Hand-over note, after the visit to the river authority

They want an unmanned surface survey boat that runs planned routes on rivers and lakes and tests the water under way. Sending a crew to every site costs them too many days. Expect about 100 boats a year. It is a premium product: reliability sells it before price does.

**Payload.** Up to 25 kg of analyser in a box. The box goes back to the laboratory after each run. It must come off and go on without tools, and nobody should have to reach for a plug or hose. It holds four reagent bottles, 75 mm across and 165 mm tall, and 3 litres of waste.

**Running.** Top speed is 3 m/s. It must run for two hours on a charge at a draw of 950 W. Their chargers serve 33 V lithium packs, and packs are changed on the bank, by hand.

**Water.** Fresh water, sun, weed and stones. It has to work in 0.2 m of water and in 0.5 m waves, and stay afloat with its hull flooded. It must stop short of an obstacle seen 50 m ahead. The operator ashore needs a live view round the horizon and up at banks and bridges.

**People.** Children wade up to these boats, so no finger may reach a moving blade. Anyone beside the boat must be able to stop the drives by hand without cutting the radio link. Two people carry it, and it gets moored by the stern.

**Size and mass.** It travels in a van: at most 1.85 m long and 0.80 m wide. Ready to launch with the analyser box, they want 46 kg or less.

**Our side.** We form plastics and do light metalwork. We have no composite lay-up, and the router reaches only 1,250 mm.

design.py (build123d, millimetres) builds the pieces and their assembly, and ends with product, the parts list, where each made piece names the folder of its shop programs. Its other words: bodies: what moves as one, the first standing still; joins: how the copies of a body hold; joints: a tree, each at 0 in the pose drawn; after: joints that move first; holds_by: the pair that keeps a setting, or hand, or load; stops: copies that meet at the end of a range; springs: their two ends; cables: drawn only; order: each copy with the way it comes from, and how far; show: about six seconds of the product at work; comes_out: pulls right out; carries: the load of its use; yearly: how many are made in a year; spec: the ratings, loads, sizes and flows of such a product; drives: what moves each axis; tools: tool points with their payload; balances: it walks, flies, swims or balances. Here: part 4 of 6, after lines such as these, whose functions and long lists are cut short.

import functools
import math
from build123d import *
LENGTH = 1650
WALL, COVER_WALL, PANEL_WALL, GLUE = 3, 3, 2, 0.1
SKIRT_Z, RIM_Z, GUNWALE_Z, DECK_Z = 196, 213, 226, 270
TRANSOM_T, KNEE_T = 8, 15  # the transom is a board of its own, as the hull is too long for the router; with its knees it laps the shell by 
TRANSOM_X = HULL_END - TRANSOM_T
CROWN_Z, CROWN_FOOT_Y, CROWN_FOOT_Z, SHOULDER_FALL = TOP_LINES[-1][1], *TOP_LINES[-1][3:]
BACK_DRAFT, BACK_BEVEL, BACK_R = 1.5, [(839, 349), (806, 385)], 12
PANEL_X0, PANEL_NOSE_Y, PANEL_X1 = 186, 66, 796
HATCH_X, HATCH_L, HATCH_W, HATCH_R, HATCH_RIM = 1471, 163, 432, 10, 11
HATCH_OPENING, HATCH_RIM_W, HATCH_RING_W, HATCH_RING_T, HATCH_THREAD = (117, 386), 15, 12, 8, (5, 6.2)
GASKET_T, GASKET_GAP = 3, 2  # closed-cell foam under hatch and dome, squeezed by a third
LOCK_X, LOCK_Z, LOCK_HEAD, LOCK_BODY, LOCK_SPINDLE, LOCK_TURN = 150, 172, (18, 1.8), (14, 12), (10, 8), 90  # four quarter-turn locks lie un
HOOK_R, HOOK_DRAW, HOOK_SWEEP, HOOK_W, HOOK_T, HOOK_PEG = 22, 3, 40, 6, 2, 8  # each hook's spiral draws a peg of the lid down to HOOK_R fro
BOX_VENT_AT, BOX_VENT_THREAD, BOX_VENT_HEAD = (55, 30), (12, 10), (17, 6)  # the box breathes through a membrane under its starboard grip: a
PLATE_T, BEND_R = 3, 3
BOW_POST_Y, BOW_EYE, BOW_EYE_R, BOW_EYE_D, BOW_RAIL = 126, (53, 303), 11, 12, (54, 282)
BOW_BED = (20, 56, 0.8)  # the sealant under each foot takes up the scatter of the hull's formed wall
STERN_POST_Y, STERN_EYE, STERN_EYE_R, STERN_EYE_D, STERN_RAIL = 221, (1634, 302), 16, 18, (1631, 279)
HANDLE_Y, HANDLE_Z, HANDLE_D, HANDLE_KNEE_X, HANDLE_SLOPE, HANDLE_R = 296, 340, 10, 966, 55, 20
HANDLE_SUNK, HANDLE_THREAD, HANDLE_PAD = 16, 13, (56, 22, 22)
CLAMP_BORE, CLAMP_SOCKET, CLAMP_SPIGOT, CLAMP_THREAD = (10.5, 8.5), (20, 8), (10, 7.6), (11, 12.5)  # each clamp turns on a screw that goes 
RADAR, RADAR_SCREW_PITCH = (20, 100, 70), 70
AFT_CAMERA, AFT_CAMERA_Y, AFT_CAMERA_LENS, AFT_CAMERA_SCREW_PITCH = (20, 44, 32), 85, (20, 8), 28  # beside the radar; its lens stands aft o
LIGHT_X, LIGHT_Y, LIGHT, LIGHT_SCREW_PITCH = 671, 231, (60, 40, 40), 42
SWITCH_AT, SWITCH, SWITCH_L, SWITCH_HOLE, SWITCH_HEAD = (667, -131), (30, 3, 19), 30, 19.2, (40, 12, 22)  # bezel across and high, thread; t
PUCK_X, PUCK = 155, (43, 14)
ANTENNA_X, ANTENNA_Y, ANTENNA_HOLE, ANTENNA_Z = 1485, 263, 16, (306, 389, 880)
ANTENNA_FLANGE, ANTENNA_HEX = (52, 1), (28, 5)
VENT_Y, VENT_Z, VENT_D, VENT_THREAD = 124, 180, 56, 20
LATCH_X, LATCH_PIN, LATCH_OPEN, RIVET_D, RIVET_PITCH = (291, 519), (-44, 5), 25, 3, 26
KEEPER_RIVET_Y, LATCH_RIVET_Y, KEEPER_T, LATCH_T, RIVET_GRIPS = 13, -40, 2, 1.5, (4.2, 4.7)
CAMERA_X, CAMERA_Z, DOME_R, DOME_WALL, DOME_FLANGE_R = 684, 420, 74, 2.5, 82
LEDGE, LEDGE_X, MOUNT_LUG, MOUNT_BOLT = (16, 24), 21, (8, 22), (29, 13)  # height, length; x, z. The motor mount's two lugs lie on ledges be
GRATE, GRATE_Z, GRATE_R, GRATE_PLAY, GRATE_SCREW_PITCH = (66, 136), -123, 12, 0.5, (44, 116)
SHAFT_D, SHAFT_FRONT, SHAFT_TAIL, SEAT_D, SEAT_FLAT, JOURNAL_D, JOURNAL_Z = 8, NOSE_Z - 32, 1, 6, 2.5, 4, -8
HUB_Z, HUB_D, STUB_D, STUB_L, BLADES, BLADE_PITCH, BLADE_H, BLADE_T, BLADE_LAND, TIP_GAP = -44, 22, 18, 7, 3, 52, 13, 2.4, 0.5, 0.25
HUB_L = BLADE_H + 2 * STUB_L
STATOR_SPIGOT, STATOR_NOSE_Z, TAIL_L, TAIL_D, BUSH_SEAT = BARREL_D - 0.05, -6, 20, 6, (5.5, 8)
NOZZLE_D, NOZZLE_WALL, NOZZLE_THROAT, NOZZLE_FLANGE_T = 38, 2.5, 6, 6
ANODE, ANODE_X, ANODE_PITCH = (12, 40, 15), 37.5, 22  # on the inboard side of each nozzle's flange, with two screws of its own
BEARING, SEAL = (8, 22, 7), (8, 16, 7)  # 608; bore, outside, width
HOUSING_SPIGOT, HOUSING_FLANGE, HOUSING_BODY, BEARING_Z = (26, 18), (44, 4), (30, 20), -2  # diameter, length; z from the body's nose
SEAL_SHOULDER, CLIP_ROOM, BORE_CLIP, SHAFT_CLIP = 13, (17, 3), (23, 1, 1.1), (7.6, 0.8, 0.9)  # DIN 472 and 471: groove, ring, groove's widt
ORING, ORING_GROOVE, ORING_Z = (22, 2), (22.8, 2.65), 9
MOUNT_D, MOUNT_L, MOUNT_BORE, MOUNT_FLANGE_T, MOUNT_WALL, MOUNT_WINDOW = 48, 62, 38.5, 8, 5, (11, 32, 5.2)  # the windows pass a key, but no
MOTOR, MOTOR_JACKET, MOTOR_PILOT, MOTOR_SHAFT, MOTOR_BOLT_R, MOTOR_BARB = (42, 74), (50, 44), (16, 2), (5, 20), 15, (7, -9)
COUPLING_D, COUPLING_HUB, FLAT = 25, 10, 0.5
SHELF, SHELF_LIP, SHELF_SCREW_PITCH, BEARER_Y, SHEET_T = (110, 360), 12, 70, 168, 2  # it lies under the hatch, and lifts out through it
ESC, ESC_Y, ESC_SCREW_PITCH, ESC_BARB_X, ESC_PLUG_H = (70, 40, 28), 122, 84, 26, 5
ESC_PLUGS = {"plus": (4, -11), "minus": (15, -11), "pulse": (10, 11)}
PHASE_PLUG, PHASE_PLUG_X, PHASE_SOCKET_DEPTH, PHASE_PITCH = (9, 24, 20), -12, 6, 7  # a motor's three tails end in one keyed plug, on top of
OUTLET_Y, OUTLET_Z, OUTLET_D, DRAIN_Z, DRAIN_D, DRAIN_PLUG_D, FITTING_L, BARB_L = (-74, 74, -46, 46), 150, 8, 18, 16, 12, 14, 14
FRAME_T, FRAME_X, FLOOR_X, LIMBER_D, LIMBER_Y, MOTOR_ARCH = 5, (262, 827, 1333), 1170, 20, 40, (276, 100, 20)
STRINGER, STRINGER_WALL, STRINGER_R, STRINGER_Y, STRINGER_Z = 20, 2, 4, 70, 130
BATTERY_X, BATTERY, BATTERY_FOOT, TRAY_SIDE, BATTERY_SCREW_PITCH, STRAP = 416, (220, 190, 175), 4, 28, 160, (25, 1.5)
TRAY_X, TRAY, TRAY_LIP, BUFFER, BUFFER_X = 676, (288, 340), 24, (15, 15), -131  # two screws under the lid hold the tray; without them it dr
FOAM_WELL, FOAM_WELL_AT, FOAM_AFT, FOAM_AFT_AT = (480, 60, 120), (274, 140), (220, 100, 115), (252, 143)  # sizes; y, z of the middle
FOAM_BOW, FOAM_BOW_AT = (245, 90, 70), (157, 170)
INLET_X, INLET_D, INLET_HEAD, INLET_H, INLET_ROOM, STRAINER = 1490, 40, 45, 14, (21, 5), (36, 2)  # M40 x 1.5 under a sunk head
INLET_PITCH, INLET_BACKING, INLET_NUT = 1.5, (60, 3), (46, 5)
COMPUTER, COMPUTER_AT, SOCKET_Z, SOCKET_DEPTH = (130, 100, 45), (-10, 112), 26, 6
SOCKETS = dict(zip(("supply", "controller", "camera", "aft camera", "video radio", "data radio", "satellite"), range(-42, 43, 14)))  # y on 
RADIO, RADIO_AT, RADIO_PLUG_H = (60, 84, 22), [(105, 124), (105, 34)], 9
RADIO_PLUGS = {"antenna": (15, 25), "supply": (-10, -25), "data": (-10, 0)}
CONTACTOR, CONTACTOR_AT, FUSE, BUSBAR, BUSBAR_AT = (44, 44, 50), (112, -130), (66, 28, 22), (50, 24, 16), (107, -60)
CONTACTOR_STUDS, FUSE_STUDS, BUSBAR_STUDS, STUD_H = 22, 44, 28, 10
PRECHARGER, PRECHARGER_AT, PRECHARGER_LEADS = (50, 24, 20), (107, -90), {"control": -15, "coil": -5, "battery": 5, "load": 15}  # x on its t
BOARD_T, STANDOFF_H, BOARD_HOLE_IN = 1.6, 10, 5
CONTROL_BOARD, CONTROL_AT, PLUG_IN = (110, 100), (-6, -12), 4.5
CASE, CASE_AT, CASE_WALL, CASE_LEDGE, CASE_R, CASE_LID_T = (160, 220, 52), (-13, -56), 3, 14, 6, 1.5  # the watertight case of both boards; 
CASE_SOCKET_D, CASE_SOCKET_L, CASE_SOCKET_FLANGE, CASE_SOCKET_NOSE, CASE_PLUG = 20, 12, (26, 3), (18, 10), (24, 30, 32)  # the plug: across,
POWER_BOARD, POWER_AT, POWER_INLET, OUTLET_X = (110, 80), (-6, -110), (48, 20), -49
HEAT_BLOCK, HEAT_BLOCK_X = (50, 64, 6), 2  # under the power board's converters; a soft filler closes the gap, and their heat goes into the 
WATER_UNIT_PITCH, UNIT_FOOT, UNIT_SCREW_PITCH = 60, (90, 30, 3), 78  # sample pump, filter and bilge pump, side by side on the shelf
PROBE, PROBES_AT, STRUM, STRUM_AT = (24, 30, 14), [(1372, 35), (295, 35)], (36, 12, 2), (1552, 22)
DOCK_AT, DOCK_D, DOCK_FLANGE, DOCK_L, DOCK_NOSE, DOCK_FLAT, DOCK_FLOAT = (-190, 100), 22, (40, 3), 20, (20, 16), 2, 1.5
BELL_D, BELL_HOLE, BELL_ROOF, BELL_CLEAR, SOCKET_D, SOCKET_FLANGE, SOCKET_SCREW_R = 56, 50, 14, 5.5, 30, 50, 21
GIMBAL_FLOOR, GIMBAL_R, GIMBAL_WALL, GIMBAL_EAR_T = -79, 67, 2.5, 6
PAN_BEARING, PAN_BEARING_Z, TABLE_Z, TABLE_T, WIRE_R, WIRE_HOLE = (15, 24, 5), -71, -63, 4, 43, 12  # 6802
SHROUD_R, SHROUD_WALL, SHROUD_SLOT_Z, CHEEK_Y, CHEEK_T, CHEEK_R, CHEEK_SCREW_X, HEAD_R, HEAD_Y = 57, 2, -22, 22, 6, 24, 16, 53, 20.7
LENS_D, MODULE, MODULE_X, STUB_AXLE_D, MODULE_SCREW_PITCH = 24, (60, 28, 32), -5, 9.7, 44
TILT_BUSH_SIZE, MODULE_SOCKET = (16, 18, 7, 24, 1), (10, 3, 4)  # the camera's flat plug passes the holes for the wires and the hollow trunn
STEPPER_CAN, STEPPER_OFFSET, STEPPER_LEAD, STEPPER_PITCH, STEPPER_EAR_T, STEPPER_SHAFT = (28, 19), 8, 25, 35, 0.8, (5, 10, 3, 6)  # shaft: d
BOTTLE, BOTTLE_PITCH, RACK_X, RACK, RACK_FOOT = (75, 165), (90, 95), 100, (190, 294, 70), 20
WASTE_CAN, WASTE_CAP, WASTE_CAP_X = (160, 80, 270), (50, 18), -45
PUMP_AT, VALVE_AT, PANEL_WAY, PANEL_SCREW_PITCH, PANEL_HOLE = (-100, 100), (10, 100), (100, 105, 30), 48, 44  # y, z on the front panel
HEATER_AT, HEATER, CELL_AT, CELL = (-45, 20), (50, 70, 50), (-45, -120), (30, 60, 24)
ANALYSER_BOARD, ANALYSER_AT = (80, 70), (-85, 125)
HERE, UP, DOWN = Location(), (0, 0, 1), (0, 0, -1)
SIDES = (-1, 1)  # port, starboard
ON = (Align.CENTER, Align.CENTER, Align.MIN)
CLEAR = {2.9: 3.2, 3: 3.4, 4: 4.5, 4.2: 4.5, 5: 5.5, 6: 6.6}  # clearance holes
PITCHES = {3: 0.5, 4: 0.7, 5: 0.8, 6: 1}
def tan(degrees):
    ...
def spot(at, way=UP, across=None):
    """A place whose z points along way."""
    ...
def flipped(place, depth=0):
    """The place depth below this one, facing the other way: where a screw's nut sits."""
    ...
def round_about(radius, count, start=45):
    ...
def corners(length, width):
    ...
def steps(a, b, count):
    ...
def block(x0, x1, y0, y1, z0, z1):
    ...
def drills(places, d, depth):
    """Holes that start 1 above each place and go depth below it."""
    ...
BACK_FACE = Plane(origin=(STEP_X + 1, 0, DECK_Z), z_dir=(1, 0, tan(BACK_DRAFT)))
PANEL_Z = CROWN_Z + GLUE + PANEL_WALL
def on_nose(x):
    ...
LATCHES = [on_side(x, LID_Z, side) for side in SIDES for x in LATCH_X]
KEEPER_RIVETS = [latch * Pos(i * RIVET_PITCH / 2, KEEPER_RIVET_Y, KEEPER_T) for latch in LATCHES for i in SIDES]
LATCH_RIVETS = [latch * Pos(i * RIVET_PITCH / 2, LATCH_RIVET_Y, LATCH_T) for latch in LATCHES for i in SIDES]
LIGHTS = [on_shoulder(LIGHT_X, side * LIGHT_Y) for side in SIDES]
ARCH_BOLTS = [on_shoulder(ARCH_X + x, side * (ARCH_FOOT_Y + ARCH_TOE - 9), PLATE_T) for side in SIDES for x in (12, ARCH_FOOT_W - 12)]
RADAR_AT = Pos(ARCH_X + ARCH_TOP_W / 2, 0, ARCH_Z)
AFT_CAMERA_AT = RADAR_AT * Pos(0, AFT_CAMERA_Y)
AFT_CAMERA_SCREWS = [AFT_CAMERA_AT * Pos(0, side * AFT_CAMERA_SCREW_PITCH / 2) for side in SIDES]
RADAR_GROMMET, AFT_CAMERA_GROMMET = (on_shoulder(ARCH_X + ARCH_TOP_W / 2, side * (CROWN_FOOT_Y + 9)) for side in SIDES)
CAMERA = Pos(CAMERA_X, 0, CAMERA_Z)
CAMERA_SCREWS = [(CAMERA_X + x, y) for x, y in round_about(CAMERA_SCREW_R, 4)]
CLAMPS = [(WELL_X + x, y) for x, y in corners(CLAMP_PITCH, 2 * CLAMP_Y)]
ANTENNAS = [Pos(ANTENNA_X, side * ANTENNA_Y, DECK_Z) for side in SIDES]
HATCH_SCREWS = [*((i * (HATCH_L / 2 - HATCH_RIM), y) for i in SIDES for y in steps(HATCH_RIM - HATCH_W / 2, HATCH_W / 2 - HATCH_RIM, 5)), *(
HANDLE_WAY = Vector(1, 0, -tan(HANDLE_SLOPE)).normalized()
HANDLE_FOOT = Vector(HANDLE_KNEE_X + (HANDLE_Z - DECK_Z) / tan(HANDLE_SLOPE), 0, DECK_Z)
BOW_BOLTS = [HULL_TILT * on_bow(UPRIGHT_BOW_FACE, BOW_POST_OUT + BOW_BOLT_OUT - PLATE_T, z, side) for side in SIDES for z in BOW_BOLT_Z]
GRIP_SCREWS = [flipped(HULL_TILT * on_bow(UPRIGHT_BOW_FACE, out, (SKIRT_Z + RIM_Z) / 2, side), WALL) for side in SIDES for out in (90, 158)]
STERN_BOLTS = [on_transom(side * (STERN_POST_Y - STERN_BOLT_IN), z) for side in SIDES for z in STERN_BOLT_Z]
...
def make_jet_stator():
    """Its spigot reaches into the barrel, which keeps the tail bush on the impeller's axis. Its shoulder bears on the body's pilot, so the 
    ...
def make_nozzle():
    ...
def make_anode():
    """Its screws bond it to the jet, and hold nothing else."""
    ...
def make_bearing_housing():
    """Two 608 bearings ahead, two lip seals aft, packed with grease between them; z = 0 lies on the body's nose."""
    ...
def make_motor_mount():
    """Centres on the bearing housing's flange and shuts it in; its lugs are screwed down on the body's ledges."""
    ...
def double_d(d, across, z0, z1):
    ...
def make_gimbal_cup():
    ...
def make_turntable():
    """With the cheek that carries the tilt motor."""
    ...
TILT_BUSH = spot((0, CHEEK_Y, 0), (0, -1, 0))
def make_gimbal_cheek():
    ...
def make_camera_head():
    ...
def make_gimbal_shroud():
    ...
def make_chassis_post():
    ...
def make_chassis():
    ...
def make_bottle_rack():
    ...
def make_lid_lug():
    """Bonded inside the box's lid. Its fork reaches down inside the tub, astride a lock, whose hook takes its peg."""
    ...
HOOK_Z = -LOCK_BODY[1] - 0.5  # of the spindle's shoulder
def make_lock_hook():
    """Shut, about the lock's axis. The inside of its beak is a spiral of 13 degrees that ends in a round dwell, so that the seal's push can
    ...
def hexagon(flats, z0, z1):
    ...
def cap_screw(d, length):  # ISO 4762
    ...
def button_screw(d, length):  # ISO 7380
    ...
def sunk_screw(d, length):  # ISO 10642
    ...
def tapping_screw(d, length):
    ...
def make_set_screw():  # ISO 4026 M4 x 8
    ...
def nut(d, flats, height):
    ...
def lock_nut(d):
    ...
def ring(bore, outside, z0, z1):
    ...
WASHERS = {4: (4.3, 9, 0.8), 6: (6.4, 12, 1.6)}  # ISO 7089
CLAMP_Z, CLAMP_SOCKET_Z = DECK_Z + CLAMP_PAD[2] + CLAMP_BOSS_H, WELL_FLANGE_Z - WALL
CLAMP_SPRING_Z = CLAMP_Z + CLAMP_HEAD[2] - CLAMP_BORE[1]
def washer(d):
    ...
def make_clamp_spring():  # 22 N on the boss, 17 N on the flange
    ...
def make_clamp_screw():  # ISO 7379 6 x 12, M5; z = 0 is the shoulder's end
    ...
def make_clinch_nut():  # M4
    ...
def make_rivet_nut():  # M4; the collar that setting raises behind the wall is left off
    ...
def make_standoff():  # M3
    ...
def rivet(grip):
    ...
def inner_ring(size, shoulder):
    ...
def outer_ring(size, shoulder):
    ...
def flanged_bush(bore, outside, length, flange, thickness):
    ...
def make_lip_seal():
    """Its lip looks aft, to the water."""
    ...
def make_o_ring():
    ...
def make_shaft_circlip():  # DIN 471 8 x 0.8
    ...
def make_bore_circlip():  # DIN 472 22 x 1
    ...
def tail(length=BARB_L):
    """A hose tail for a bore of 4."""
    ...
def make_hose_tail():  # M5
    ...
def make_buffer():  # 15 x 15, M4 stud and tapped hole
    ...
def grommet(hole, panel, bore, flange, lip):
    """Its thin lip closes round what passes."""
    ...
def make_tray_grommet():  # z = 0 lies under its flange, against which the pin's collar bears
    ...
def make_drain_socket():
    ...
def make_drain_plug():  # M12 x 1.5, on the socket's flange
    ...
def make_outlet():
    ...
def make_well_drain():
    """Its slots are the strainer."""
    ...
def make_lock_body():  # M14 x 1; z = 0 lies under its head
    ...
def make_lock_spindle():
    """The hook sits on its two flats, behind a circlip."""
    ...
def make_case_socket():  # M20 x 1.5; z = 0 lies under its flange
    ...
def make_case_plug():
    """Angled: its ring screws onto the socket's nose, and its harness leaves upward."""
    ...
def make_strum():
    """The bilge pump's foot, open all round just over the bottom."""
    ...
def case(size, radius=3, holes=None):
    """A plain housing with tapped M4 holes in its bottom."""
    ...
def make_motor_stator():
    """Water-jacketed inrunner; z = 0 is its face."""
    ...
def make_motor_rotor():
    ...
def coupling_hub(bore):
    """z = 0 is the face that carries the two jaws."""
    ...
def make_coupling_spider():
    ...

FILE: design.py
def make_speed_controller():
    with BuildPart() as unit:
        add(case(ESC, holes=[]))
        with BuildSketch():
            SlotCenterToCenter(ESC_SCREW_PITCH, 12)
            with GridLocations(ESC_SCREW_PITCH, 0, 2, 1):
                Circle(CLEAR[4] / 2, mode=Mode.SUBTRACT)
        extrude(amount=SHEET_T)
        add([Pos(i * ESC_BARB_X, 0, ESC[2]) * tail() for i in SIDES] + [Pos(x, y, ESC[2]) * rod(8, -1, ESC_PLUG_H) for x, y in ESC_PLUGS.values()])
        extrude(PHASE_SOCKET * phase_plug_plan(0.1), amount=PHASE_SOCKET_DEPTH, dir=UP, mode=Mode.SUBTRACT)
    return unit.part


PHASE_SOCKET = Pos(PHASE_PLUG_X, 0, ESC[2] - PHASE_SOCKET_DEPTH)


def phase_plug_plan(play=0):
    """Two cut corners key it."""
    with BuildSketch() as plan:
        Rectangle(PHASE_PLUG[0] + 2 * play, PHASE_PLUG[1] + 2 * play)
        chamfer(plan.vertices().group_by(Axis.Y)[0], 2)
    return plan.sketch


def make_phase_plug():
    with BuildPart() as plug:
        extrude(phase_plug_plan(), amount=PHASE_PLUG[2], dir=UP)
    return plug.part


BATTERY_PLUG = (BATTERY[0] / 2 + 12, -55, BATTERY[2] - 50)
GAUGE_Y = 55  # the socket of the pack's gauge


def make_battery():
    length, width, height = BATTERY
    with BuildPart() as battery:
        add(block(-length / 2, length / 2, -width / 2, width / 2, BATTERY_FOOT, height))
        fillet(battery.edges(), 3)
        add([block(10 - length / 2, length / 2 - 10, y - 10, y + 10, 0, BATTERY_FOOT) for y in (-45, 45)])
        x, y, z = BATTERY_PLUG
        add(block(length / 2, x, y - 18, y + 18, z - 8, z + 8))
        add(spot((length / 2, GAUGE_Y, z), (1, 0, 0)) * rod(12, 0, x - length / 2))
        add([block(-50, 50, y - 9, y + 9, height - 16, height) for y in (-70, 70)], mode=Mode.SUBTRACT)  # finger holds
    return battery.part


def make_battery_strap():
    (width, thickness), (length, _, height) = STRAP, BATTERY
    with BuildPart() as strap:
        with BuildSketch(Plane.XZ):
            with Locations((0, (height - SHEET_T) / 2)):
                RectangleRounded(length + 2 * thickness, height + SHEET_T + 2 * thickness, thickness + 0.1)
                Rectangle(length, height + SHEET_T, mode=Mode.SUBTRACT)
        extrude(amount=width / 2, both=True)
        add(block(-20, 20, -width / 2 - 4, width / 2 + 4, height + 0.2, height + 9))  # buckle
    return strap.part


def make_computer():
    length, width, height = COMPUTER
    with BuildPart() as computer:
        add(case(COMPUTER))
        add([block(-length, length, y - 2.5, y + 2.5, height - 10, height) for y in steps(12 - width / 2, width / 2 - 12, 9)], mode=Mode.SUBTRACT)  # cooling fins
        add([block(-length / 2, SOCKET_DEPTH - length / 2, y - 6, y + 6, SOCKET_Z - 5, SOCKET_Z + 5) for y in SOCKETS.values()], mode=Mode.SUBTRACT)
    return computer.part


def make_radio():
    return case(RADIO) + [Pos(x, y, RADIO[2]) * rod(8, -1, RADIO_PLUG_H) for x, y in RADIO_PLUGS.values()]


def studded(size, pitch):
    """A unit with two M6 terminals on top."""
    return case(size, 6) + [Pos(i * pitch / 2, 0, size[2]) * part for i in SIDES for part in (rod(6, -1, STUD_H), hexagon(10, 0, 5))]


def make_contactor():
    return studded(CONTACTOR, CONTACTOR_STUDS)


def make_fuse_holder():
    return studded(FUSE, FUSE_STUDS) + block(-12, 12, -6, 6, FUSE[2] - 1, FUSE[2] + 7)


def water_unit(d, length, head):
    """A round unit that lies along x on a foot, with hose tails on top."""
    axis = spot((0, 0, UNIT_FOOT[2] + d / 2 - 1), (1, 0, 0))
    with BuildPart() as unit:
        with BuildSketch():
            RectangleRounded(*UNIT_FOOT[:2], 4)
            with GridLocations(UNIT_SCREW_PITCH, 0, 2, 1):
                Circle(CLEAR[4] / 2, mode=Mode.SUBTRACT)
        extrude(amount=UNIT_FOOT[2])
        add(axis * rod(d, -length / 2, length / 2))
        add([Pos(x, 0, UNIT_FOOT[2] + d - 1) * tail() for x in head])
    return unit.part


SAMPLE_PUMP, SAMPLE_FILTER, BILGE_PUMP = (36, 64, (25, 11)), (30, 60, (11, -25, 25)), (36, 64, (25, 11, -25))  # diameter, length, places of the tails: in, out, and the bypass or the second head's inlet


def make_bilge_probe():
    return case(PROBE, holes=[]) + [spot((11, y, 3), (1, 0, 0)) * rod(2, 0, 10) for y in (-8, 8)]


def make_dock_plug():
    """Its flats key it to the tower and to the socket."""
    (flange, thickness), (nose, nose_l) = DOCK_FLANGE, DOCK_NOSE
    with BuildPart() as plug:
        add(turned((0, 0), (flange, 0), (flange, thickness - 1), (flange - 2, thickness), (0, thickness)))
        add(flatted(DOCK_D, -DOCK_L, 0))
        add(flatted(nose, 0, thickness + nose_l) & turned((0, 0), (nose, 0), (nose, thickness + nose_l - 2), (nose - 4, thickness + nose_l), (0, thickness + nose_l)))
        add(drills([Pos(x, y, thickness) for x, y in PLUG_SCREWS], CLEAR[2.9], thickness + 1), mode=Mode.SUBTRACT)
    return plug.part


def make_dock_socket():
    """Its insert floats on the plug's nose by more than the box can shift on its pads."""
    thickness, (nose, nose_l) = DOCK_FLANGE[1], DOCK_NOSE
    with BuildPart() as socket:
        add(rod(SOCKET_FLANGE, 0, thickness))
        add(rod(DOCK_D, 0, DOCK_L))
        add(flatted(SOCKET_D, -BELL_ROOF, 0))
        add(flatted(nose, -BELL_ROOF, -1, DOCK_FLOAT), mode=Mode.SUBTRACT)
        add(drills([Pos(x, y, thickness) for x, y in SOCKET_SCREWS], CLEAR[2.9], thickness + 1), mode=Mode.SUBTRACT)
    return socket.part


def make_vent():
    """A mushroom cowl, open towards the transom."""
    tip = LENGTH - TRANSOM_X - TRANSOM_T
    with BuildPart() as vent:
        add(turned((14, -18), (VENT_THREAD, -18), (VENT_THREAD, 0), (28, 0), (28, 3), (VENT_THREAD, 3), (VENT_THREAD, tip - 6), (VENT_D - 16, tip - 6), (VENT_D - 5, tip - 12), (VENT_D - 5, tip - 20), (VENT_D, tip - 20),
                   (VENT_D, tip - 10), (VENT_D - 14, tip - 2), (VENT_THREAD, tip), (0, tip), (0, tip - 6), (14, tip - 6)))
        add([spot((0, 0, tip - 13), way) * rod(8, -12, 12) for way in ((1, 0, 0), (0, 1, 0))], mode=Mode.SUBTRACT)
    return vent.part


def make_box_vent():
    """Its membrane lies under the cap, and breathes through holes in the rim."""
    (d, length), (head, height) = BOX_VENT_THREAD, BOX_VENT_HEAD
    with BuildPart() as vent:
        add(turned((d / 2, -length), (d, -length), (d, 0), (head, 0), (head, height - 1), (head - 2, height), (0, height), (0, height - 1.5), (d / 2, height - 1.5)))
        add([spot((0, 0, height / 2), way) * rod(2, -head, head) for way in ((1, 0, 0), (0, 1, 0))], mode=Mode.SUBTRACT)
    return vent.part


def make_stepper():
    (can, height), shaft = STEPPER_CAN, STEPPER_SHAFT[0]
    with BuildPart() as motor:
        add(Pos(0, -STEPPER_OFFSET) * rod(can, -height, 0))
        with BuildSketch():
            with Locations((0, -STEPPER_OFFSET)):
                SlotCenterToCenter(STEPPER_PITCH, 7)
                with GridLocations(STEPPER_PITCH, 0, 2, 1):
                    Circle(2.1, mode=Mode.SUBTRACT)
        extrude(amount=-STEPPER_EAR_T)
        add(rod(9, 0, 1.5))
        add(block(-7.3, 7.3, -STEPPER_LEAD, -STEPPER_OFFSET, 1 - height, -1.5))  # cover of the leads
        add(rod(shaft + 0.1, -6, 2), mode=Mode.SUBTRACT)
    return motor.part


def make_stepper_shaft():
    d, length, across, flats = STEPPER_SHAFT
    return rod(d, -5.5, length - flats) + double_d(d, across, length - flats, length)


def make_camera_module():
    length, width, height = MODULE
    with BuildPart() as module:
        with Locations((MODULE_X, 0, 0)):
            Box(length, width, height)
        add(spot((MODULE_X - length / 2, 0, 0), (-1, 0, 0)) * turned((0, 0), (LENS_D - 1, 0), (LENS_D - 1, 15), (LENS_D - 4, 15), (LENS_D - 6, 13), (LENS_D / 2, 14), (0, 14.5)))
        add(drills(MODULE_SCREWS, 3, HEAD_Y - width / 2 + 7), mode=Mode.SUBTRACT)
        with Locations((0, width / 2, 0)):  # the lead's socket, opposite the trunnion's bore
            Box(MODULE_SOCKET[0], 2 * MODULE_SOCKET[2], MODULE_SOCKET[1], mode=Mode.SUBTRACT)
    return module.part


def panel_unit(motor_l):
    """A square flange on the panel's front, and a round motor behind it."""
    return case((PANEL_SCREW_PITCH + 12, PANEL_SCREW_PITCH + 12, 10), 5, corners(PANEL_SCREW_PITCH, PANEL_SCREW_PITCH)) + rod(PANEL_HOLE - 2, -motor_l, 1)


PUMP_MOTOR_L, VALVE_MOTOR_L, PUMP_TAIL_X, VALVE_PORT_R = 70, 56, 20, 11


def make_pump_housing():
    with BuildPart() as pump:
        add(panel_unit(PUMP_MOTOR_L))
        add(ring(38.4, 56, 9, 26))  # the race, with the tube in it
        add([spot((i * PUMP_TAIL_X, 19, 18), (0, 1, 0)) * tail() for i in SIDES])
        add(rod(6.1, -10, 11), mode=Mode.SUBTRACT)
    return pump.part


def make_pump_rotor():
    return rod(6, -9.5, 12) + rod(32, 10.5, 13) + [Pos(x, y) * rod(12, 12, 25) for x, y in round_about(13, 3, 90)]


def make_valve():
    return panel_unit(VALVE_MOTOR_L) + rod(34, 9, 26) + [Pos(x, y, 26) * tail(10) for x, y in round_about(VALVE_PORT_R, 6, 0)]


def ported(size):
    """A unit on the chassis with two hose tails on top."""
    return case(size) + [Pos(0, side * (size[1] / 2 - 15), size[2]) * tail(10) for side in SIDES]


def make_bottle():
    d, height = BOTTLE
    return turned((0, 0), (d - 6, 0), (d, 3), (d, height - 40), (36, height - 22), (36, height - 18), (42, height - 18), (42, height - 1), (40, height), (0, height))


def make_waste_can():
    (cap, cap_h), height = WASTE_CAP, WASTE_CAN[2]
    with BuildPart() as can:
        Box(*WASTE_CAN, align=ON)
        fillet(can.edges(), 12)
        add(Pos(WASTE_CAP_X, 0) * rod(cap, height, height + cap_h))
        add(Pos(WASTE_CAP_X + 12, 0) * rod(16, height + cap_h, height + cap_h + 10))  # vent filter
    return can.part


def make_radar():
    with BuildPart() as radar:
        add(case(RADAR, 2, [(0, side * RADAR_SCREW_PITCH / 2) for side in SIDES]))
        add(block(-RADAR[0], 0.5 - RADAR[0] / 2, 5 - RADAR[1] / 2, RADAR[1] / 2 - 5, 6, RADAR[2] - 6), mode=Mode.SUBTRACT)  # radome
    return radar.part


def make_aft_camera():
    """Fixed; it looks aft over the box."""
    length, _, height = AFT_CAMERA
    d, lens_l = AFT_CAMERA_LENS
    return case(AFT_CAMERA, 2, [(0, side * AFT_CAMERA_SCREW_PITCH / 2) for side in SIDES]) + spot((length / 2, 0, height / 2), (1, 0, 0)) * rod(d, -1, lens_l)


def light_body(side):
    length, width, height = LIGHT
    with BuildPart() as body:
        with BuildSketch(Plane.YZ) as section:
            Polygon(*[(side * y, z) for y, z in ((-width / 2, 0), (width / 2, 0), (width / 2, 0.4 * height), (0.12 * width, height), (-width / 2, height))], align=None)
            fillet([v for v in section.vertices() if v.Y > 1], 9)
        extrude(amount=length / 2, both=True)
        chamfer([e for e in body.edges() if abs(abs(e.center().X) - length / 2) < 0.01 and e.center().Z > 1], 1)
    return body.part


def light_window(side):
    return block(-0.3 * LIGHT[0], 0.23 * LIGHT[0], *sorted((side * -4, side * LIGHT[1])), 0.42 * LIGHT[2], 2 * LIGHT[2])


LIGHT_PLUG = Pos(0.36 * LIGHT[0], 0, LIGHT[2])


def light_housing(side):
    with BuildPart() as housing:
        add(light_body(side))
        add(light_window(side), mode=Mode.SUBTRACT)
        add(drills([flipped(Pos(i * LIGHT_SCREW_PITCH / 2, 0)) for i in SIDES], 4, 8) + drills([LIGHT_PLUG * Pos(0, -side * 5)], 9, 4), mode=Mode.SUBTRACT)
    return housing.part


def light_lens(side):
    return light_body(side) & light_window(side)


def make_light_plug():
    return rod(9, -4, 0.5) - hexagon(3, -1.5, 1)


def make_puck_antenna():
    d, height = PUCK
    return turned((0, -14), (12, -14), (12, 0), (d, 0), (d, height - 3), (d - 2, height - 1), (d - 6, height), (0, height))


def make_deck_switch():
    """Pressed, its mushroom head latches; a turn frees it."""
    (bezel, height, thread), (head, low, high) = SWITCH, SWITCH_HEAD
    return turned((0, -SWITCH_L), (thread - 3, -SWITCH_L), (thread - 3, -14), (thread, -14), (thread, 0), (bezel, 0), (bezel, height), (head / 2, height), (head / 2, low), (head, low),
                  (head, high - 4), (head - 8, high), (0, high))


N_THREAD = (15.9, 10)  # N connector, 5/8-24


def make_antenna_base():
    top, (flange, flange_t), (flats, high) = ANTENNA_Z[0] - DECK_Z, ANTENNA_FLANGE, ANTENNA_HEX
    body = turned((0, -14), (ANTENNA_HOLE, -14), (ANTENNA_HOLE, 0), (flange, 0), (flange, flange_t), (18, flange_t), (18, top), (N_THREAD[0], top), (N_THREAD[0], top + N_THREAD[1]), (0, top + N_THREAD[1]))
    return body + hexagon(flats, flange_t, high) + hexagon(20, high, high + 5)


def make_antenna_sleeve():
    low, high = (z - DECK_Z for z in ANTENNA_Z[:2])
    return turned((N_THREAD[0], low), (21, low), (22, low + 0.5), (22, high - 1), (20, high), (0, high), (0, low + N_THREAD[1] + 1), (N_THREAD[0], low + N_THREAD[1] + 1))


def make_antenna_rod():
    low, high = (z - DECK_Z for z in ANTENNA_Z[1:])
    return turned((0, low), (19, low), (19, high - 2), (15, high), (0, high))


def make_latch_base():
    """Butterfly latch, about the lid's seam: z outward, y up the wall."""
    y, z = LATCH_PIN
    with BuildPart() as base:
        with BuildSketch():
            with Locations((0, LATCH_RIVET_Y)):
                SlotCenterToCenter(RIVET_PITCH, 10)
            with Locations((0, y + 10)):
                RectangleRounded(18, 40, 3)
            with Locations(*[(i * RIVET_PITCH / 2, LATCH_RIVET_Y) for i in SIDES]):
                Circle(RIVET_D / 2 + 0.1, mode=Mode.SUBTRACT)
        extrude(amount=LATCH_T)
        add([block(x, x + 2, y - 3, y + 3, 1, z + 3) for x in (-8.2, 6.2)])
        add(spot((0, y, z), (1, 0, 0)) * rod(3, -7, 7))
    return base.part


def make_latch_hasp():
    y, z = LATCH_PIN
    with BuildPart() as hasp:
        add(block(-6, 6, y - 9, y + 3, 2, 9))  # knuckle, with a heel that meets the base
        split(bisect_by=Plane(Pos(0, y, z) * Rot(-LATCH_OPEN, 0, 0) * Pos(0, -y, LATCH_T - z)))
        add([block(-6, 6, y, -30, 5, 7), block(-9, 9, -32, 7, 5, 7), block(-9, 9, 5, 7, 2.6, 7)])  # slide and hook
        add(Pos(0, -16) * rod(16, 6, 10) + Pos(0, -16) * rod(8, 9, 12))
        with BuildSketch(Plane.XY.offset(9)) as wing:
            Polygon((-7, -16), (-23, -46), (0, -50), (23, -46), (7, -16), align=None)
            fillet([v for v in wing.vertices() if abs(v.X) > 20], 5)
            with Locations(*[(i * RIVET_PITCH / 2, LATCH_RIVET_Y) for i in SIDES]):
                Circle(2.8, mode=Mode.SUBTRACT)
        extrude(amount=1.5, dir=UP)
        add(spot((0, y, z), (1, 0, 0)) * rod(3.1, -7, 7), mode=Mode.SUBTRACT)
    return hasp.part


def make_latch_keeper():
    with BuildPart() as keeper:
        with BuildSketch():
            with Locations((0, KEEPER_RIVET_Y)):
                SlotCenterToCenter(RIVET_PITCH, 13)
                with GridLocations(RIVET_PITCH, 0, 2, 1):
                    Circle(RIVET_D / 2 + 0.1, mode=Mode.SUBTRACT)
            with Locations((0, 6)):
                Rectangle(20, 8)
        extrude(amount=KEEPER_T)
        add(block(-10, 10, 2, 5, 1, 5))
    return keeper.part


# ---------------------------------------------------------------- assembly
HATCH = Pos(HATCH_X, 0, DECK_Z + GASKET_GAP + COVER_WALL)
SWITCH_PLACE = Pos(*SWITCH_AT, PANEL_Z)


def behind_bolts(lower, upper):
    """The place of a backing plate inside the bow."""
    up, middle = (upper.position - lower.position).normalized(), flipped(lower, WALL + SHEET_T / 2).position
    inboard = up.cross(Plane(lower).z_dir)
    inboard *= -math.copysign(1, inboard.Y * middle.Y)
    return spot(middle, inboard.cross(up), inboard)


RAILS = [spot((x, 0, z), (0, 1, 0)) for x, z in (BOW_RAIL, STERN_RAIL)]
RAIL_SCREWS = [spot((x, side * (y + PLATE_T / 2), z), (0, side, 0)) for (x, z), y in ((BOW_RAIL, BOW_POST_Y), (STERN_RAIL, STERN_POST_Y)) for side in SIDES]
HANDLE_FEET = [spot(HANDLE_FOOT + HANDLE_WAY * (HANDLE_SUNK + 5) + (0, side * HANDLE_Y, 0), HANDLE_WAY) for side in SIDES]
HANDLE_BACKINGS = [spot((BACK_FACE.origin.X - (HANDLE_Z - DECK_Z) * tan(BACK_DRAFT), side * HANDLE_Y, HANDLE_Z), -BACK_FACE.z_dir, (0, 1, 0)) * Pos(0, 0, WALL) * Rot(0, 0, turn)
                   for side, turn in zip(SIDES, (0, 90))]
LIGHT_SCREWS = [flipped(light * Pos(i * LIGHT_SCREW_PITCH / 2, 0), WALL) for light in LIGHTS for i in SIDES]
SPIDERS = [motor * Pos(0, 0, MOTOR_SHAFT[1]) for motor in MOTORS]
SET_SCREWS = [spider * spot((0, d / 2 - FLAT + 8, z * COUPLING_HUB), (0, 1, 0)) for spider in SPIDERS for d, z in ((MOTOR_SHAFT[0], -0.5), (SHAFT_D, 1.5))]
JET_BEARINGS = [nose * Pos(0, 0, BEARING_Z - k * BEARING[2]) for nose in NOSES for k in (1, 2)]
BOX_LOCKS = [BOX * lock for lock in LOCKS]
PORTS = [CASE_PLACE * port for port in CASE_PORTS.values()]
CHASSIS_PLACE = BOX * CHASSIS_TOP
PUMP, VALVE = (BOX * unit for unit in PANEL_UNITS)
BOARD_Z = STANDOFF_H - SHEET_T
HEAT_BLOCK_PLACE = TRAY_TOP * Pos(POWER_AT[0] + HEAT_BLOCK_X, POWER_AT[1])
STRINGERS, BEARERS = ([Pos(0, side * y, STRINGER_Z) for side in SIDES] for y in (STRINGER_Y, BEARER_Y))

if __name__ == "__main__":
    assembly = Compound(children=[
        HERE * make_hull(),  # Hull-1
        HERE * make_transom(),  # Transom-1
        *[Pos(TRANSOM_X - KNEE_T / 2, 0) * Rot(0, 0, turn) * make_transom_knee() for turn in (180, 0)],  # Transom knee
        HERE * make_transom_bead(),  # Transom bead-1
        HERE * make_fore_frame(),  # Fore frame-1
        HERE * make_mid_frame(),  # Mid frame-1
        HERE * make_floor_frame(),  # Floor frame-1
        HERE * make_aft_frame(),  # Aft frame-1
        HERE * make_fore_keelson(),  # Fore keelson-1
        HERE * make_aft_keelson(),  # Aft keelson-1
        *[Pos(x, 0, UNDER_DECK) * make_frame_bead() for x in FRAME_X[1:]],  # Frame bead
        *[Pos(FRAME_X[2] + FRAME_T / 2, 0) * Rot(0, 0, turn) * Pos(-FRAME_X[2] - FRAME_T / 2, 0) * make_tunnel_bead() for turn in (180, 0)],  # Tunnel bead
        HERE * make_floor_bead(),  # Floor bead-1
        *[stringer * make_stringer() for stringer in STRINGERS],  # Stringer
        *[bearer * make_bearer() for bearer in BEARERS],  # Bearer
        *[tube * hole * make_rivet_nut() for tubes, holes in ((STRINGERS, STRINGER_HOLES), (BEARERS, BEARER_HOLES)) for tube in tubes for hole in holes],  # Rivet nut
        HERE * keel_foam(-1),  # Port keel foam-1
        HERE * keel_foam(1),  # Starboard keel foam-1
        *[Pos(FRAME_X[0] + FRAME_T, side * FOAM_BOW_AT[0], FOAM_BOW_AT[1]) * make_bow_foam() for side in SIDES],  # Bow foam
        *[Pos(FRAME_X[1] + FRAME_T, side * FOAM_WELL_AT[0], FOAM_WELL_AT[1]) * make_well_foam() for side in SIDES],  # Well foam
        *[Pos(FRAME_X[2] + FRAME_T, side * FOAM_AFT_AT[0], FOAM_AFT_AT[1]) * make_stern_foam() for side in SIDES],  # Stern foam
        DRAIN * make_drain_socket(),  # Drain socket-1
        flipped(DRAIN, TRANSOM_T) * nut(DRAIN_D, 19, 2.8),  # Drain nut-1
        DRAIN * Pos(0, 0, 2) * make_drain_plug(),  # Drain plug-1
        *[outlet * make_outlet() for outlet in OUTLETS],  # Outlet
        *[flipped(outlet, TRANSOM_T) * nut(OUTLET_D, 13, 4) for outlet in OUTLETS],  # Outlet nut
        *[vent * make_vent() for vent in VENTS],  # Vent
        *[flipped(vent, TRANSOM_T) * nut(VENT_THREAD, 26, 6) for vent in VENTS],  # Vent nut

        *[jet * make_jet_body() for jet in JETS],  # Jet body

        *[screw * make_intake_sleeve() for screw in INTAKE_SCREWS],  # Intake sleeve
        *[screw * sunk_screw(4, 8) for screw in INTAKE_SCREWS],  # Intake screw
        *[jet * spot((0, BASE_Y - PLATE_T, GRATE_Z), (0, -1, 0), (1, 0, 0)) * make_grate() for jet in JETS],  # Grate
        *[jet * screw * sunk_screw(3, 8) for jet in JETS for screw in GRATE_SCREWS],  # Grate screw
        *[jet * make_jet_shaft() for jet in JETS],  # Jet shaft
        *[jet * Pos(0, 0, HUB_Z + HUB_L / 2) * make_impeller() for jet in JETS],  # Impeller
        *[jet * Pos(0, 0, HUB_Z + HUB_L) * lock_nut(6) for jet in JETS],  # Impeller nut
        *[jet * make_jet_stator() for jet in JETS],  # Jet stator
        *[flipped(jet * Pos(0, 0, STATOR_NOSE_Z)) * flanged_bush(JOURNAL_D, BUSH_SEAT[0], 6, 9.5, 0.75) for jet in JETS],  # Tail bush
        *[nozzle * make_nozzle() for nozzle in NOZZLES],  # Nozzle
        *[nozzle * ANODE_SEAT * make_anode() for nozzle in NOZZLES],  # Anode
        *[nozzle * ANODE_SEAT * hole * Pos(0, 0, ANODE[2]) * cap_screw(4, 20) for nozzle in NOZZLES for hole in ANODE_HOLES],  # Anode screw
        *[jet * Pos(x, y, NOZZLE_Z + NOZZLE_FLANGE_T) * cap_screw(5, 30) for jet in JETS for x, y in CASING_BOLTS],  # Nozzle screw
        *[nose * make_bearing_housing() for nose in NOSES],  # Bearing housing
        *[nose * Pos(0, 0, ORING_Z) * make_o_ring() for nose in NOSES],  # Housing O-ring
        *[nose * Pos(0, 0, HOUSING_SPIGOT[1] - k * SEAL[2]) * make_lip_seal() for nose in NOSES for k in (2, 1)],  # Lip seal
        *[bearing * inner_ring(BEARING, 12.5) for bearing in JET_BEARINGS],  # Jet bearing inner
        *[bearing * outer_ring(BEARING, 12.5) for bearing in JET_BEARINGS],  # Jet bearing outer
        *[nose * Pos(0, 0, z) * make_shaft_circlip() for nose in NOSES for z in (CLIP_Z[0], CLIP_Z[1] - SHAFT_CLIP[1])],  # Shaft circlip
        *[nose * Pos(0, 0, CLIP_Z[1] - BORE_CLIP[1]) * make_bore_circlip() for nose in NOSES],  # Bore circlip
        *[nose * make_motor_mount() for nose in NOSES],  # Motor mount
        *[nose * bolt * Pos(0, 0, MOUNT_LUG[0]) * cap_screw(5, 16) for nose in NOSES for bolt in MOUNT_BOLTS],  # Mount screw
        *[stator * make_motor_stator() for stator in STATORS],  # Motor stator
        *[motor * make_motor_rotor() for motor in MOTORS],  # Motor rotor
        *[motor * Pos(x, y, MOUNT_WALL) * cap_screw(4, 10) for motor in MOTORS for x, y in MOTOR_BOLTS],  # Motor screw
        *[spider * coupling_hub(MOTOR_SHAFT[0]) for spider in SPIDERS],  # Motor hub
        *[spider * make_coupling_spider() for spider in SPIDERS],  # Spider
        *[spider * Pos(0, 0, COUPLING_HUB) * Rot(0, 180, 0) * coupling_hub(SHAFT_D) for spider in SPIDERS],  # Shaft hub
        *[screw * make_set_screw() for screw in SET_SCREWS],  # Set screw
        *[place * make_hose_tail() for place in (*(jet * TAP for jet in JETS), Pos(INLET_X, 0, INLET_H))],  # Hose tail
        SHELF_TOP * make_controller_shelf(),  # Controller shelf-1
        *[SHELF_TOP * Pos(x, y) * button_screw(4, 12) for x, y in SHELF_FEET],  # Bearer screw
        *[flipped(screw, SHEET_T) * make_clinch_nut() for screw in (*ESC_SCREWS, *UNIT_SCREWS)],  # Shelf nut
        *[esc * make_speed_controller() for esc in ESCS],  # Speed controller
        *[esc * PHASE_SOCKET * make_phase_plug() for esc in ESCS],  # Phase plug
        *[screw * Pos(0, 0, foot) * button_screw(4, 8) for screws, foot in ((ESC_SCREWS, SHEET_T), (UNIT_SCREWS, UNIT_FOOT[2])) for screw in screws],  # Shelf screw
        WATER_UNITS[0] * water_unit(*SAMPLE_PUMP),  # Sample pump-1
        WATER_UNITS[1] * water_unit(*SAMPLE_FILTER),  # Sample filter-1
        WATER_UNITS[2] * water_unit(*BILGE_PUMP),  # Bilge pump-1
        Pos(*STRUM_AT, FLOOR_Z) * make_strum(),  # Strum-1
        *[Pos(x, y, FLOOR_Z) * make_bilge_probe() for x, y in PROBES_AT],  # Bilge probe
        Pos(INLET_X, 0, 0) * make_sample_inlet(),  # Sample inlet-1
        Pos(INLET_X, 0, FLOOR_Z) * make_inlet_backing(),  # Inlet backing-1
        Pos(INLET_X, 0, FLOOR_Z + INLET_BACKING[1]) * nut(INLET_D, *INLET_NUT),  # Inlet nut-1
        INLET * make_strainer(),  # Strainer-1
        *[screw * sunk_screw(3, 6) for screw in STRAINER_SCREWS],  # Strainer screw

        BATTERY_TRAY * Pos(0, 0, SHEET_T) * make_battery_tray(),  # Battery tray-1
        *[BATTERY_TRAY * Pos(x, y, SHEET_T) * button_screw(4, 12) for x, y in BATTERY_SCREWS],  # Battery tray screw
        FUSE_PLACE * make_fuse_holder(),  # Main fuse-1
        *[flipped(FUSE_PLACE * Pos(x, y), SHEET_T) * button_screw(4, 8) for x, y in feet(FUSE)],  # Fuse screw
        BATTERY_TRAY * Pos(0, 0, SHEET_T) * make_battery(),  # Battery-1
        BATTERY_TRAY * Pos(0, 0, SHEET_T) * make_battery_strap(),  # Battery strap-1
        *[Pos(TRAY_X + x, y, STRINGER_TOP) * make_buffer() for x, y in BUFFERS],  # Buffer
        TRAY_TOP * make_electronics_tray(),  # Electronics tray-1
        *[TRAY_TOP * pin * make_tray_pin() for pin in TRAY_PINS],  # Tray pin
        *[flipped(TRAY_TOP * pin, SHEET_T) * button_screw(4, 8) for pin in TRAY_PINS],  # Pin screw
        *[place * make_tray_grommet() for place in TRAY_GROMMETS],  # Tray grommet
        *[TRAY_TOP * Pos(x, y) * washer(4) for x, y in BUFFERS],  # Buffer washer
        *[TRAY_TOP * Pos(x, y, WASHERS[4][2]) * button_screw(4, 6) for x, y in BUFFERS],  # Buffer screw
        TRAY_TOP * Pos(*COMPUTER_AT) * make_computer(),  # Computer-1
        TRAY_TOP * Pos(*RADIO_AT[0]) * make_radio(),  # Data radio-1
        TRAY_TOP * Pos(*RADIO_AT[1]) * make_radio(),  # Video radio-1
        TRAY_TOP * Pos(*CONTACTOR_AT) * make_contactor(),  # Contactor-1
        TRAY_TOP * Pos(*BUSBAR_AT) * studded(BUSBAR, BUSBAR_STUDS),  # Minus busbar-1
        TRAY_TOP * Pos(*PRECHARGER_AT) * case(PRECHARGER),  # Precharger-1
        *[flipped(TRAY_TOP * Pos(x, y), SHEET_T) * button_screw(4, 8) for x, y in TRAY_FEET],  # Tray screw
        *[TRAY_TOP * Pos(x, y, -SHEET_T) * make_standoff() for x, y in TRAY_STANDOFFS],  # Tray standoff
        HEAT_BLOCK_PLACE * make_heat_block(),  # Heat block-1
        HEAT_BLOCK_PLACE * Pos(0, 0, HEAT_BLOCK[2]) * make_gap_filler(),  # Gap filler-1
        TRAY_TOP * Pos(*CONTROL_AT, BOARD_Z) * make_controller_board(),  # Controller board-1
        TRAY_TOP * Pos(*POWER_AT, BOARD_Z) * make_power_board(),  # Power board-1
        *[TRAY_TOP * Pos(x, y, BOARD_Z + BOARD_T) * button_screw(3, 6) for x, y in TRAY_STANDOFFS],  # Board screw
        *[flipped(TRAY_TOP * Pos(x, y), SHEET_T) * make_clinch_nut() for x, y in CASE_NUTS],  # Case nut
        CASE_PLACE * make_case_frame(),  # Case frame-1
        CASE_PLACE * Pos(0, 0, CASE[2] - GASKET_GAP) * make_case_gasket(),  # Case gasket-1
        CASE_PLACE * Pos(0, 0, CASE[2]) * make_case_lid(),  # Case lid-1
        *[CASE_PLACE * Pos(x, y, CASE[2] + CASE_LID_T) * cap_screw(4, 60) for x, y in CASE_SCREWS],  # Case screw
        *[port * make_case_socket() for port in PORTS],  # Case socket
        *[flipped(port, CASE_WALL) * nut(CASE_SOCKET_D, 24, 3) for port in PORTS],  # Case socket nut
        *[port * Pos(0, 0, CASE_SOCKET_FLANGE[1]) * make_case_plug() for port in PORTS],  # Case plug

        HERE * make_aft_deck(),  # Aft deck-1
        HERE * make_stern_bead(),  # Stern bead-1
        HERE * make_well(),  # Well-1
        WELL_DRAIN_PLACE * make_well_drain(),  # Well drain-1
        flipped(WELL_DRAIN_PLACE, WALL) * nut(OUTLET_D, 13, 4),  # Well drain nut-1
        DOCK * make_dock_tower(),  # Dock tower-1
        PLUG_PLACE * make_dock_plug(),  # Dock plug-1
        *[PLUG_PLACE * Pos(x, y, DOCK_FLANGE[1]) * tapping_screw(2.9, 13) for x, y in PLUG_SCREWS],  # Plug screw
        Pos(HATCH_X, 0, DECK_Z - WALL - HATCH_RING_T) * make_hatch_ring(),  # Hatch ring-1
        Pos(HATCH_X, 0, DECK_Z) * make_hatch_rim(),  # Hatch rim-1
        Pos(HATCH_X, 0, DECK_Z) * make_hatch_gasket(),  # Hatch gasket-1
        HATCH * make_hatch(),  # Hatch-1
        *[HATCH * Pos(x, y) * button_screw(3, 12) for x, y in HATCH_SCREWS],  # Hatch screw
        *[Pos(x, y, DECK_Z) * make_clamp_pad() for x, y in CLAMPS],  # Clamp pad
        *[Pos(x, y, CLAMP_Z) * make_box_clamp() for x, y in CLAMPS],  # Box clamp
        *[Pos(x, y, CLAMP_SOCKET_Z) * make_clamp_socket() for x, y in CLAMPS],  # Clamp socket
        *[Pos(x, y, CLAMP_SPRING_Z) * make_clamp_spring() for x, y in CLAMPS],  # Clamp spring
        *[Pos(x, y, CLAMP_SOCKET_Z + CLAMP_SPIGOT[1]) * make_clamp_screw() for x, y in CLAMPS],  # Clamp screw
        *[Pos(0, side * HANDLE_Y) * make_handle() for side in SIDES],  # Handle
        *[Pos(0, side * HANDLE_Y) * make_handle_pad() for side in SIDES],  # Handle pad
        *[place * make_handle_backing() for place in HANDLE_BACKINGS],  # Handle backing
        *[screw * button_screw(5, 16) for screw in (*HANDLE_FEET, *HANDLE_SCREWS)],  # Handle screw
        *[antenna * make_antenna_base() for antenna in ANTENNAS],  # Antenna base
        *[flipped(antenna, WALL) * make_antenna_backing() for antenna in ANTENNAS],  # Antenna backing
        *[flipped(antenna, WALL + PLATE_T) * nut(ANTENNA_HOLE, 19, 2.5) for antenna in ANTENNAS],  # Antenna nut
        *[antenna * make_antenna_sleeve() for antenna in ANTENNAS],  # Antenna sleeve
        *[antenna * make_antenna_rod() for antenna in ANTENNAS],  # Antenna rod

        HERE * make_foredeck(),  # Foredeck-1
        HERE * make_bow_bead(),  # Bow bead-1
        on_nose(PANEL_X0) * make_nose_panel(),  # Nose panel-1
        HERE * make_camera_panel(),  # Camera panel-1
        HERE * make_seat_bead(),  # Seat bead-1
        HERE * make_lid_seat(),  # Lid seat-1
        DECK_BEAM * make_deck_beam(),  # Deck beam-1
        HERE * make_lid_seal(),  # Lid seal-1
        HERE * make_battery_lid(),  # Battery lid-1
        HERE * make_lid_panel(),  # Lid panel-1
        RIBS[0] * make_fore_lid_rib(),  # Fore lid rib-1
        RIBS[1] * make_aft_lid_rib(),  # Aft lid rib-1
        *[latch * make_latch_base() for latch in LATCHES],  # Latch base
        *[latch * make_latch_hasp() for latch in LATCHES],  # Latch hasp
        *[latch * make_latch_keeper() for latch in LATCHES],  # Latch keeper
        *[place * rivet(RIVET_GRIPS[1]) for place in LATCH_RIVETS],  # Latch rivet
        *[place * rivet(RIVET_GRIPS[0]) for place in KEEPER_RIVETS],  # Keeper rivet
        on_nose(PUCK_X) * make_puck_antenna(),  # Satellite antenna-1
        flipped(on_nose(PUCK_X), WALL) * nut(12, 17, 4),  # Satellite antenna nut-1
        SWITCH_PLACE * make_deck_switch(),  # Deck switch-1
        flipped(SWITCH_PLACE, PANEL_WALL + GLUE + WALL) * nut(SWITCH[2], 22, 3),  # Switch nut-1
        LIGHTS[0] * light_housing(-1),  # Port light-1
        LIGHTS[0] * light_lens(-1),  # Red lens-1
        LIGHTS[0] * LIGHT_PLUG * Pos(0, 5) * make_light_plug(),  # Port light plug-1
        LIGHTS[1] * light_housing(1),  # Starboard light-1
        LIGHTS[1] * light_lens(1),  # Green lens-1
        LIGHTS[1] * LIGHT_PLUG * Pos(0, -5) * make_light_plug(),  # Starboard light plug-1
        *[screw * button_screw(4, 10) for screw in LIGHT_SCREWS],  # Light screw
        HERE * make_arch(),  # Arch-1
        *[bolt * button_screw(4, 16) for bolt in ARCH_BOLTS],  # Arch screw
        *[flipped(bolt, PLATE_T + WALL) * washer(4) for bolt in ARCH_BOLTS],  # Arch washer
        *[flipped(bolt, PLATE_T + WALL + WASHERS[4][2]) * lock_nut(4) for bolt in ARCH_BOLTS],  # Arch nut
        RADAR_AT * make_radar(),  # Radar-1
        *[flipped(RADAR_AT * Pos(0, side * RADAR_SCREW_PITCH / 2), PLATE_T) * button_screw(4, 8) for side in SIDES],  # Radar screw
        AFT_CAMERA_AT * make_aft_camera(),  # Aft camera-1
        *[flipped(screw, PLATE_T) * button_screw(4, 8) for screw in AFT_CAMERA_SCREWS],  # Aft camera screw
        *[place * grommet(8, WALL, 5, 12, 3) for place in (RADAR_GROMMET, AFT_CAMERA_GROMMET)],  # Grommet

        Pos(CAMERA_X, 0, PANEL_Z) * make_dome_gasket(),  # Dome gasket-1
        CAMERA * make_dome(),  # Dome-1
        Pos(CAMERA_X, 0, PANEL_Z) * make_dome_collar(),  # Dome collar-1
        *[flipped(Pos(x, y, CROWN_Z), WALL + GIMBAL_EAR_T) * tapping_screw(2.9, 19) for x, y in CAMERA_SCREWS],  # Collar screw
        CAMERA * make_gimbal_cup(),  # Gimbal cup-1
        CAMERA * Pos(0, 0, PAN_BEARING_Z) * inner_ring(PAN_BEARING, 17.9),  # Pan bearing inner-1
        CAMERA * Pos(0, 0, PAN_BEARING_Z) * outer_ring(PAN_BEARING, 17.9),  # Pan bearing outer-1
        *[CAMERA * motor * make_stepper() for motor in (PAN_MOTOR, TILT_MOTOR)],  # Stepper
        *[CAMERA * motor * make_stepper_shaft() for motor in (PAN_MOTOR, TILT_MOTOR)],  # Stepper shaft
        *[CAMERA * motor * ear * tapping_screw(2.9, 6.5) for motor in (PAN_MOTOR, TILT_MOTOR) for ear in STEPPER_EARS],  # Stepper screw
        CAMERA * make_turntable(),  # Turntable-1
        CAMERA * make_gimbal_cheek(),  # Gimbal cheek-1
        CAMERA * TILT_BUSH * flanged_bush(*TILT_BUSH_SIZE),  # Tilt bush-1
        *[CAMERA * screw * tapping_screw(2.9, 13) for screw in CHEEK_SCREWS],  # Cheek screw
        CAMERA * make_gimbal_shroud(),  # Gimbal shroud-1
        *[CAMERA * screw * tapping_screw(2.9, 13) for screw in SHROUD_SCREWS],  # Shroud screw
        CAMERA * make_camera_head(),  # Camera head-1
        CAMERA * make_camera_module(),  # Camera module-1
        *[CAMERA * screw * sunk_screw(3, 12) for screw in MODULE_SCREWS],  # Module screw

        HERE * make_port_fender(),  # Port fender-1
        HERE * make_starboard_fender(),  # Starboard fender-1
        HERE * make_bow_grip(),  # Bow grip-1
        *[screw * washer(4) for screw in GRIP_SCREWS],  # Grip washer
        *[screw * Pos(0, 0, WASHERS[4][2]) * tapping_screw(4.2, 25) for screw in GRIP_SCREWS],  # Grip screw
        HERE * make_port_bow_post(),  # Port bow post-1
        HERE * make_starboard_bow_post(),  # Starboard bow post-1
        *[spot(low.position, Plane(low).z_dir, (high.position - low.position).cross(Plane(low).z_dir)) * make_post_bed() for low, high in (BOW_BOLTS[:2], BOW_BOLTS[2:])],  # Post bed
        *[bolt * Pos(0, 0, BOW_BED[2] + PLATE_T) * button_screw(5, 16) for bolt in BOW_BOLTS],  # Bow screw
        *[behind_bolts(*BOW_BOLTS[k:k + 2]) * make_bow_backing() for k in (0, 2)],  # Bow backing
        *[flipped(bolt, WALL + SHEET_T) * lock_nut(5) for bolt in BOW_BOLTS],  # Bow nut
        HERE * make_port_stern_post(),  # Port stern post-1
        HERE * make_starboard_stern_post(),  # Starboard stern post-1
        *[bolt * Pos(0, 0, PLATE_T) * button_screw(6, 40) for bolt in STERN_BOLTS],  # Stern screw
        *[flipped(bolt, TRANSOM_T + KNEE_T) * washer(6) for bolt in STERN_BOLTS],  # Stern washer
        *[flipped(bolt, TRANSOM_T + KNEE_T + WASHERS[6][2]) * lock_nut(6) for bolt in STERN_BOLTS],  # Stern nut
        RAILS[0] * make_bow_rail(),  # Bow rail-1
        RAILS[1] * make_stern_rail(),  # Stern rail-1
        *[screw * button_screw(5, 12) for screw in RAIL_SCREWS],  # Rail screw

        BOX * make_box_tub(),  # Box tub-1
        BOX * make_box_seal(),  # Box seal-1
        BOX * make_box_lid(),  # Box lid-1
        *[BOX * lug * make_lid_lug() for lug in LUGS],  # Lid lug
        *[lock * make_lock_body() for lock in BOX_LOCKS],  # Lock body
        *[lock * make_lock_spindle() for lock in BOX_LOCKS],  # Lock spindle
        *[flipped(lock, COVER_WALL) * nut(LOCK_BODY[0], 17, 2.5) for lock in BOX_LOCKS],  # Lock nut
        *[lock * Pos(0, 0, HOOK_Z) * make_lock_hook() for lock in BOX_LOCKS],  # Lock hook
        *[flipped(lock, HOOK_T - HOOK_Z) * make_shaft_circlip() for lock in BOX_LOCKS],  # Hook circlip

        BOX * BOX_VENT * make_box_vent(),  # Box vent-1
        BOX * flipped(BOX_VENT, COVER_WALL) * nut(BOX_VENT_THREAD[0], 15, 3),  # Box vent nut-1
        BOX * BELL * make_dock_bell(),  # Dock bell-1
        SOCKET_PLACE * make_dock_socket(),  # Dock socket-1
        *[SOCKET_PLACE * Pos(x, y, DOCK_FLANGE[1]) * tapping_screw(2.9, 9.5) for x, y in SOCKET_SCREWS],  # Socket screw
        *[BOX * Pos(x, y, COVER_WALL + GLUE) * make_chassis_post() for x, y in POSTS],  # Chassis post
        CHASSIS_PLACE * make_chassis(),  # Chassis-1
        *[CHASSIS_PLACE * Pos(x, y) * button_screw(4, 10) for x, y in POSTS],  # Chassis screw
        CHASSIS_PLACE * PANEL_GROMMET * grommet(PANEL_WAY[2], SHEET_T, 24, 37, 22),  # Panel grommet-1
        PUMP * make_pump_housing(),  # Pump housing-1
        PUMP * make_pump_rotor(),  # Pump rotor-1
        VALVE * make_valve(),  # Injection valve-1
        *[BOX * screw * button_screw(4, 8) for screw in PANEL_SCREWS],  # Panel screw
        CHASSIS_PLACE * Pos(*HEATER_AT) * ported(HEATER),  # Heated coil-1
        CHASSIS_PLACE * Pos(*CELL_AT) * ported(CELL),  # Photometer-1
        *[flipped(CHASSIS_PLACE * Pos(x, y), SHEET_T) * button_screw(4, 8) for x, y in CHASSIS_FEET],  # Unit screw
        *[CHASSIS_PLACE * Pos(x, y, -SHEET_T) * make_standoff() for x, y in CHASSIS_STANDOFFS],  # Chassis standoff
        CHASSIS_PLACE * Pos(*ANALYSER_AT, BOARD_Z) * make_analyser_board(),  # Analyser board-1
        *[CHASSIS_PLACE * Pos(x, y, BOARD_Z + BOARD_T) * button_screw(3, 6) for x, y in CHASSIS_STANDOFFS],  # Analyser board screw
        *[flipped(CHASSIS_PLACE * Pos(x, y), SHEET_T) * make_clinch_nut() for x, y in RACK_SCREWS],  # Rack nut
        CHASSIS_PLACE * Pos(RACK_X, 0) * make_bottle_rack(),  # Bottle rack-1
        *[CHASSIS_PLACE * Pos(x, y, SHEET_T) * button_screw(4, 8) for x, y in RACK_SCREWS],  # Rack screw
        *[CHASSIS_PLACE * Pos(x, y) * make_bottle() for x, y in BOTTLES],  # Bottle
        CHASSIS_PLACE * Pos(*WASTE_AT) * make_waste_can(),  # Waste can-1
    ])


# ---------------------------------------------------------------- product
def xyz(point):
    return [round(v, 3) + 0 for v in Vector(point)]


def out_of(place):
    return [round(v, 5) + 0 for v in Plane(place).z_dir]


def made(material, finish, names, **more):
    return {name: {"folder": name.lower().replace(" ", "_"), "material": material, "finish": finish, **more} for name in names}


def standard(code, *names, **more):
    return {name: {"bought": code, "material": "stainless steel 316", "finish": "stainless steel", **more} for name in names}


def unit(name, material, finish, grams, *threads, **more):
    return {"bought": name, "material": material, "finish": finish, "grams": grams, **({"threads": list(threads)} if threads else {}), **more}


def thread(male, d, depth, place=HERE, pitch=None):
    """A thread that runs down from a place."""
    return {"male": male, "d": d, "pitch": pitch or PITCHES[d], "from": xyz(place.position), "to": xyz((place * Pos(0, 0, -depth)).position)}


def tapped_feet(points):
    return [thread(False, 4, 8, flipped(Pos(x, y))) for x, y in points]


def panel_nut(name, material, finish, grams, d, pitch, height):
    return unit(name, material, finish, grams, thread(False, d, height, flipped(HERE), pitch))


def copies(name, count, first=1):
    return [f"{name}-{k}" for k in range(first, first + count)]


def one(*names, k=1):
    return [f"{name}-{k}" for name in names]


def put(names, way=None, travel=60, **more):
    return {"put": names, **({"from": list(way), "travel": travel} if way else {}), **more}


def fit(name, places, travel=30, first=1):
    """Steps that bring copies in, each along its own axis."""
    ways = {}
    for copy, place in zip(copies(name, len(places), first), places):
        ways.setdefault(tuple(out_of(place)), []).append(copy)
    return [put(names, way, travel) for way, names in ways.items()]


def group(name, steps, way=None, travel=60, **more):
    return [{"group": name, "steps": steps}, put(["@" + name], way, travel, **more)]
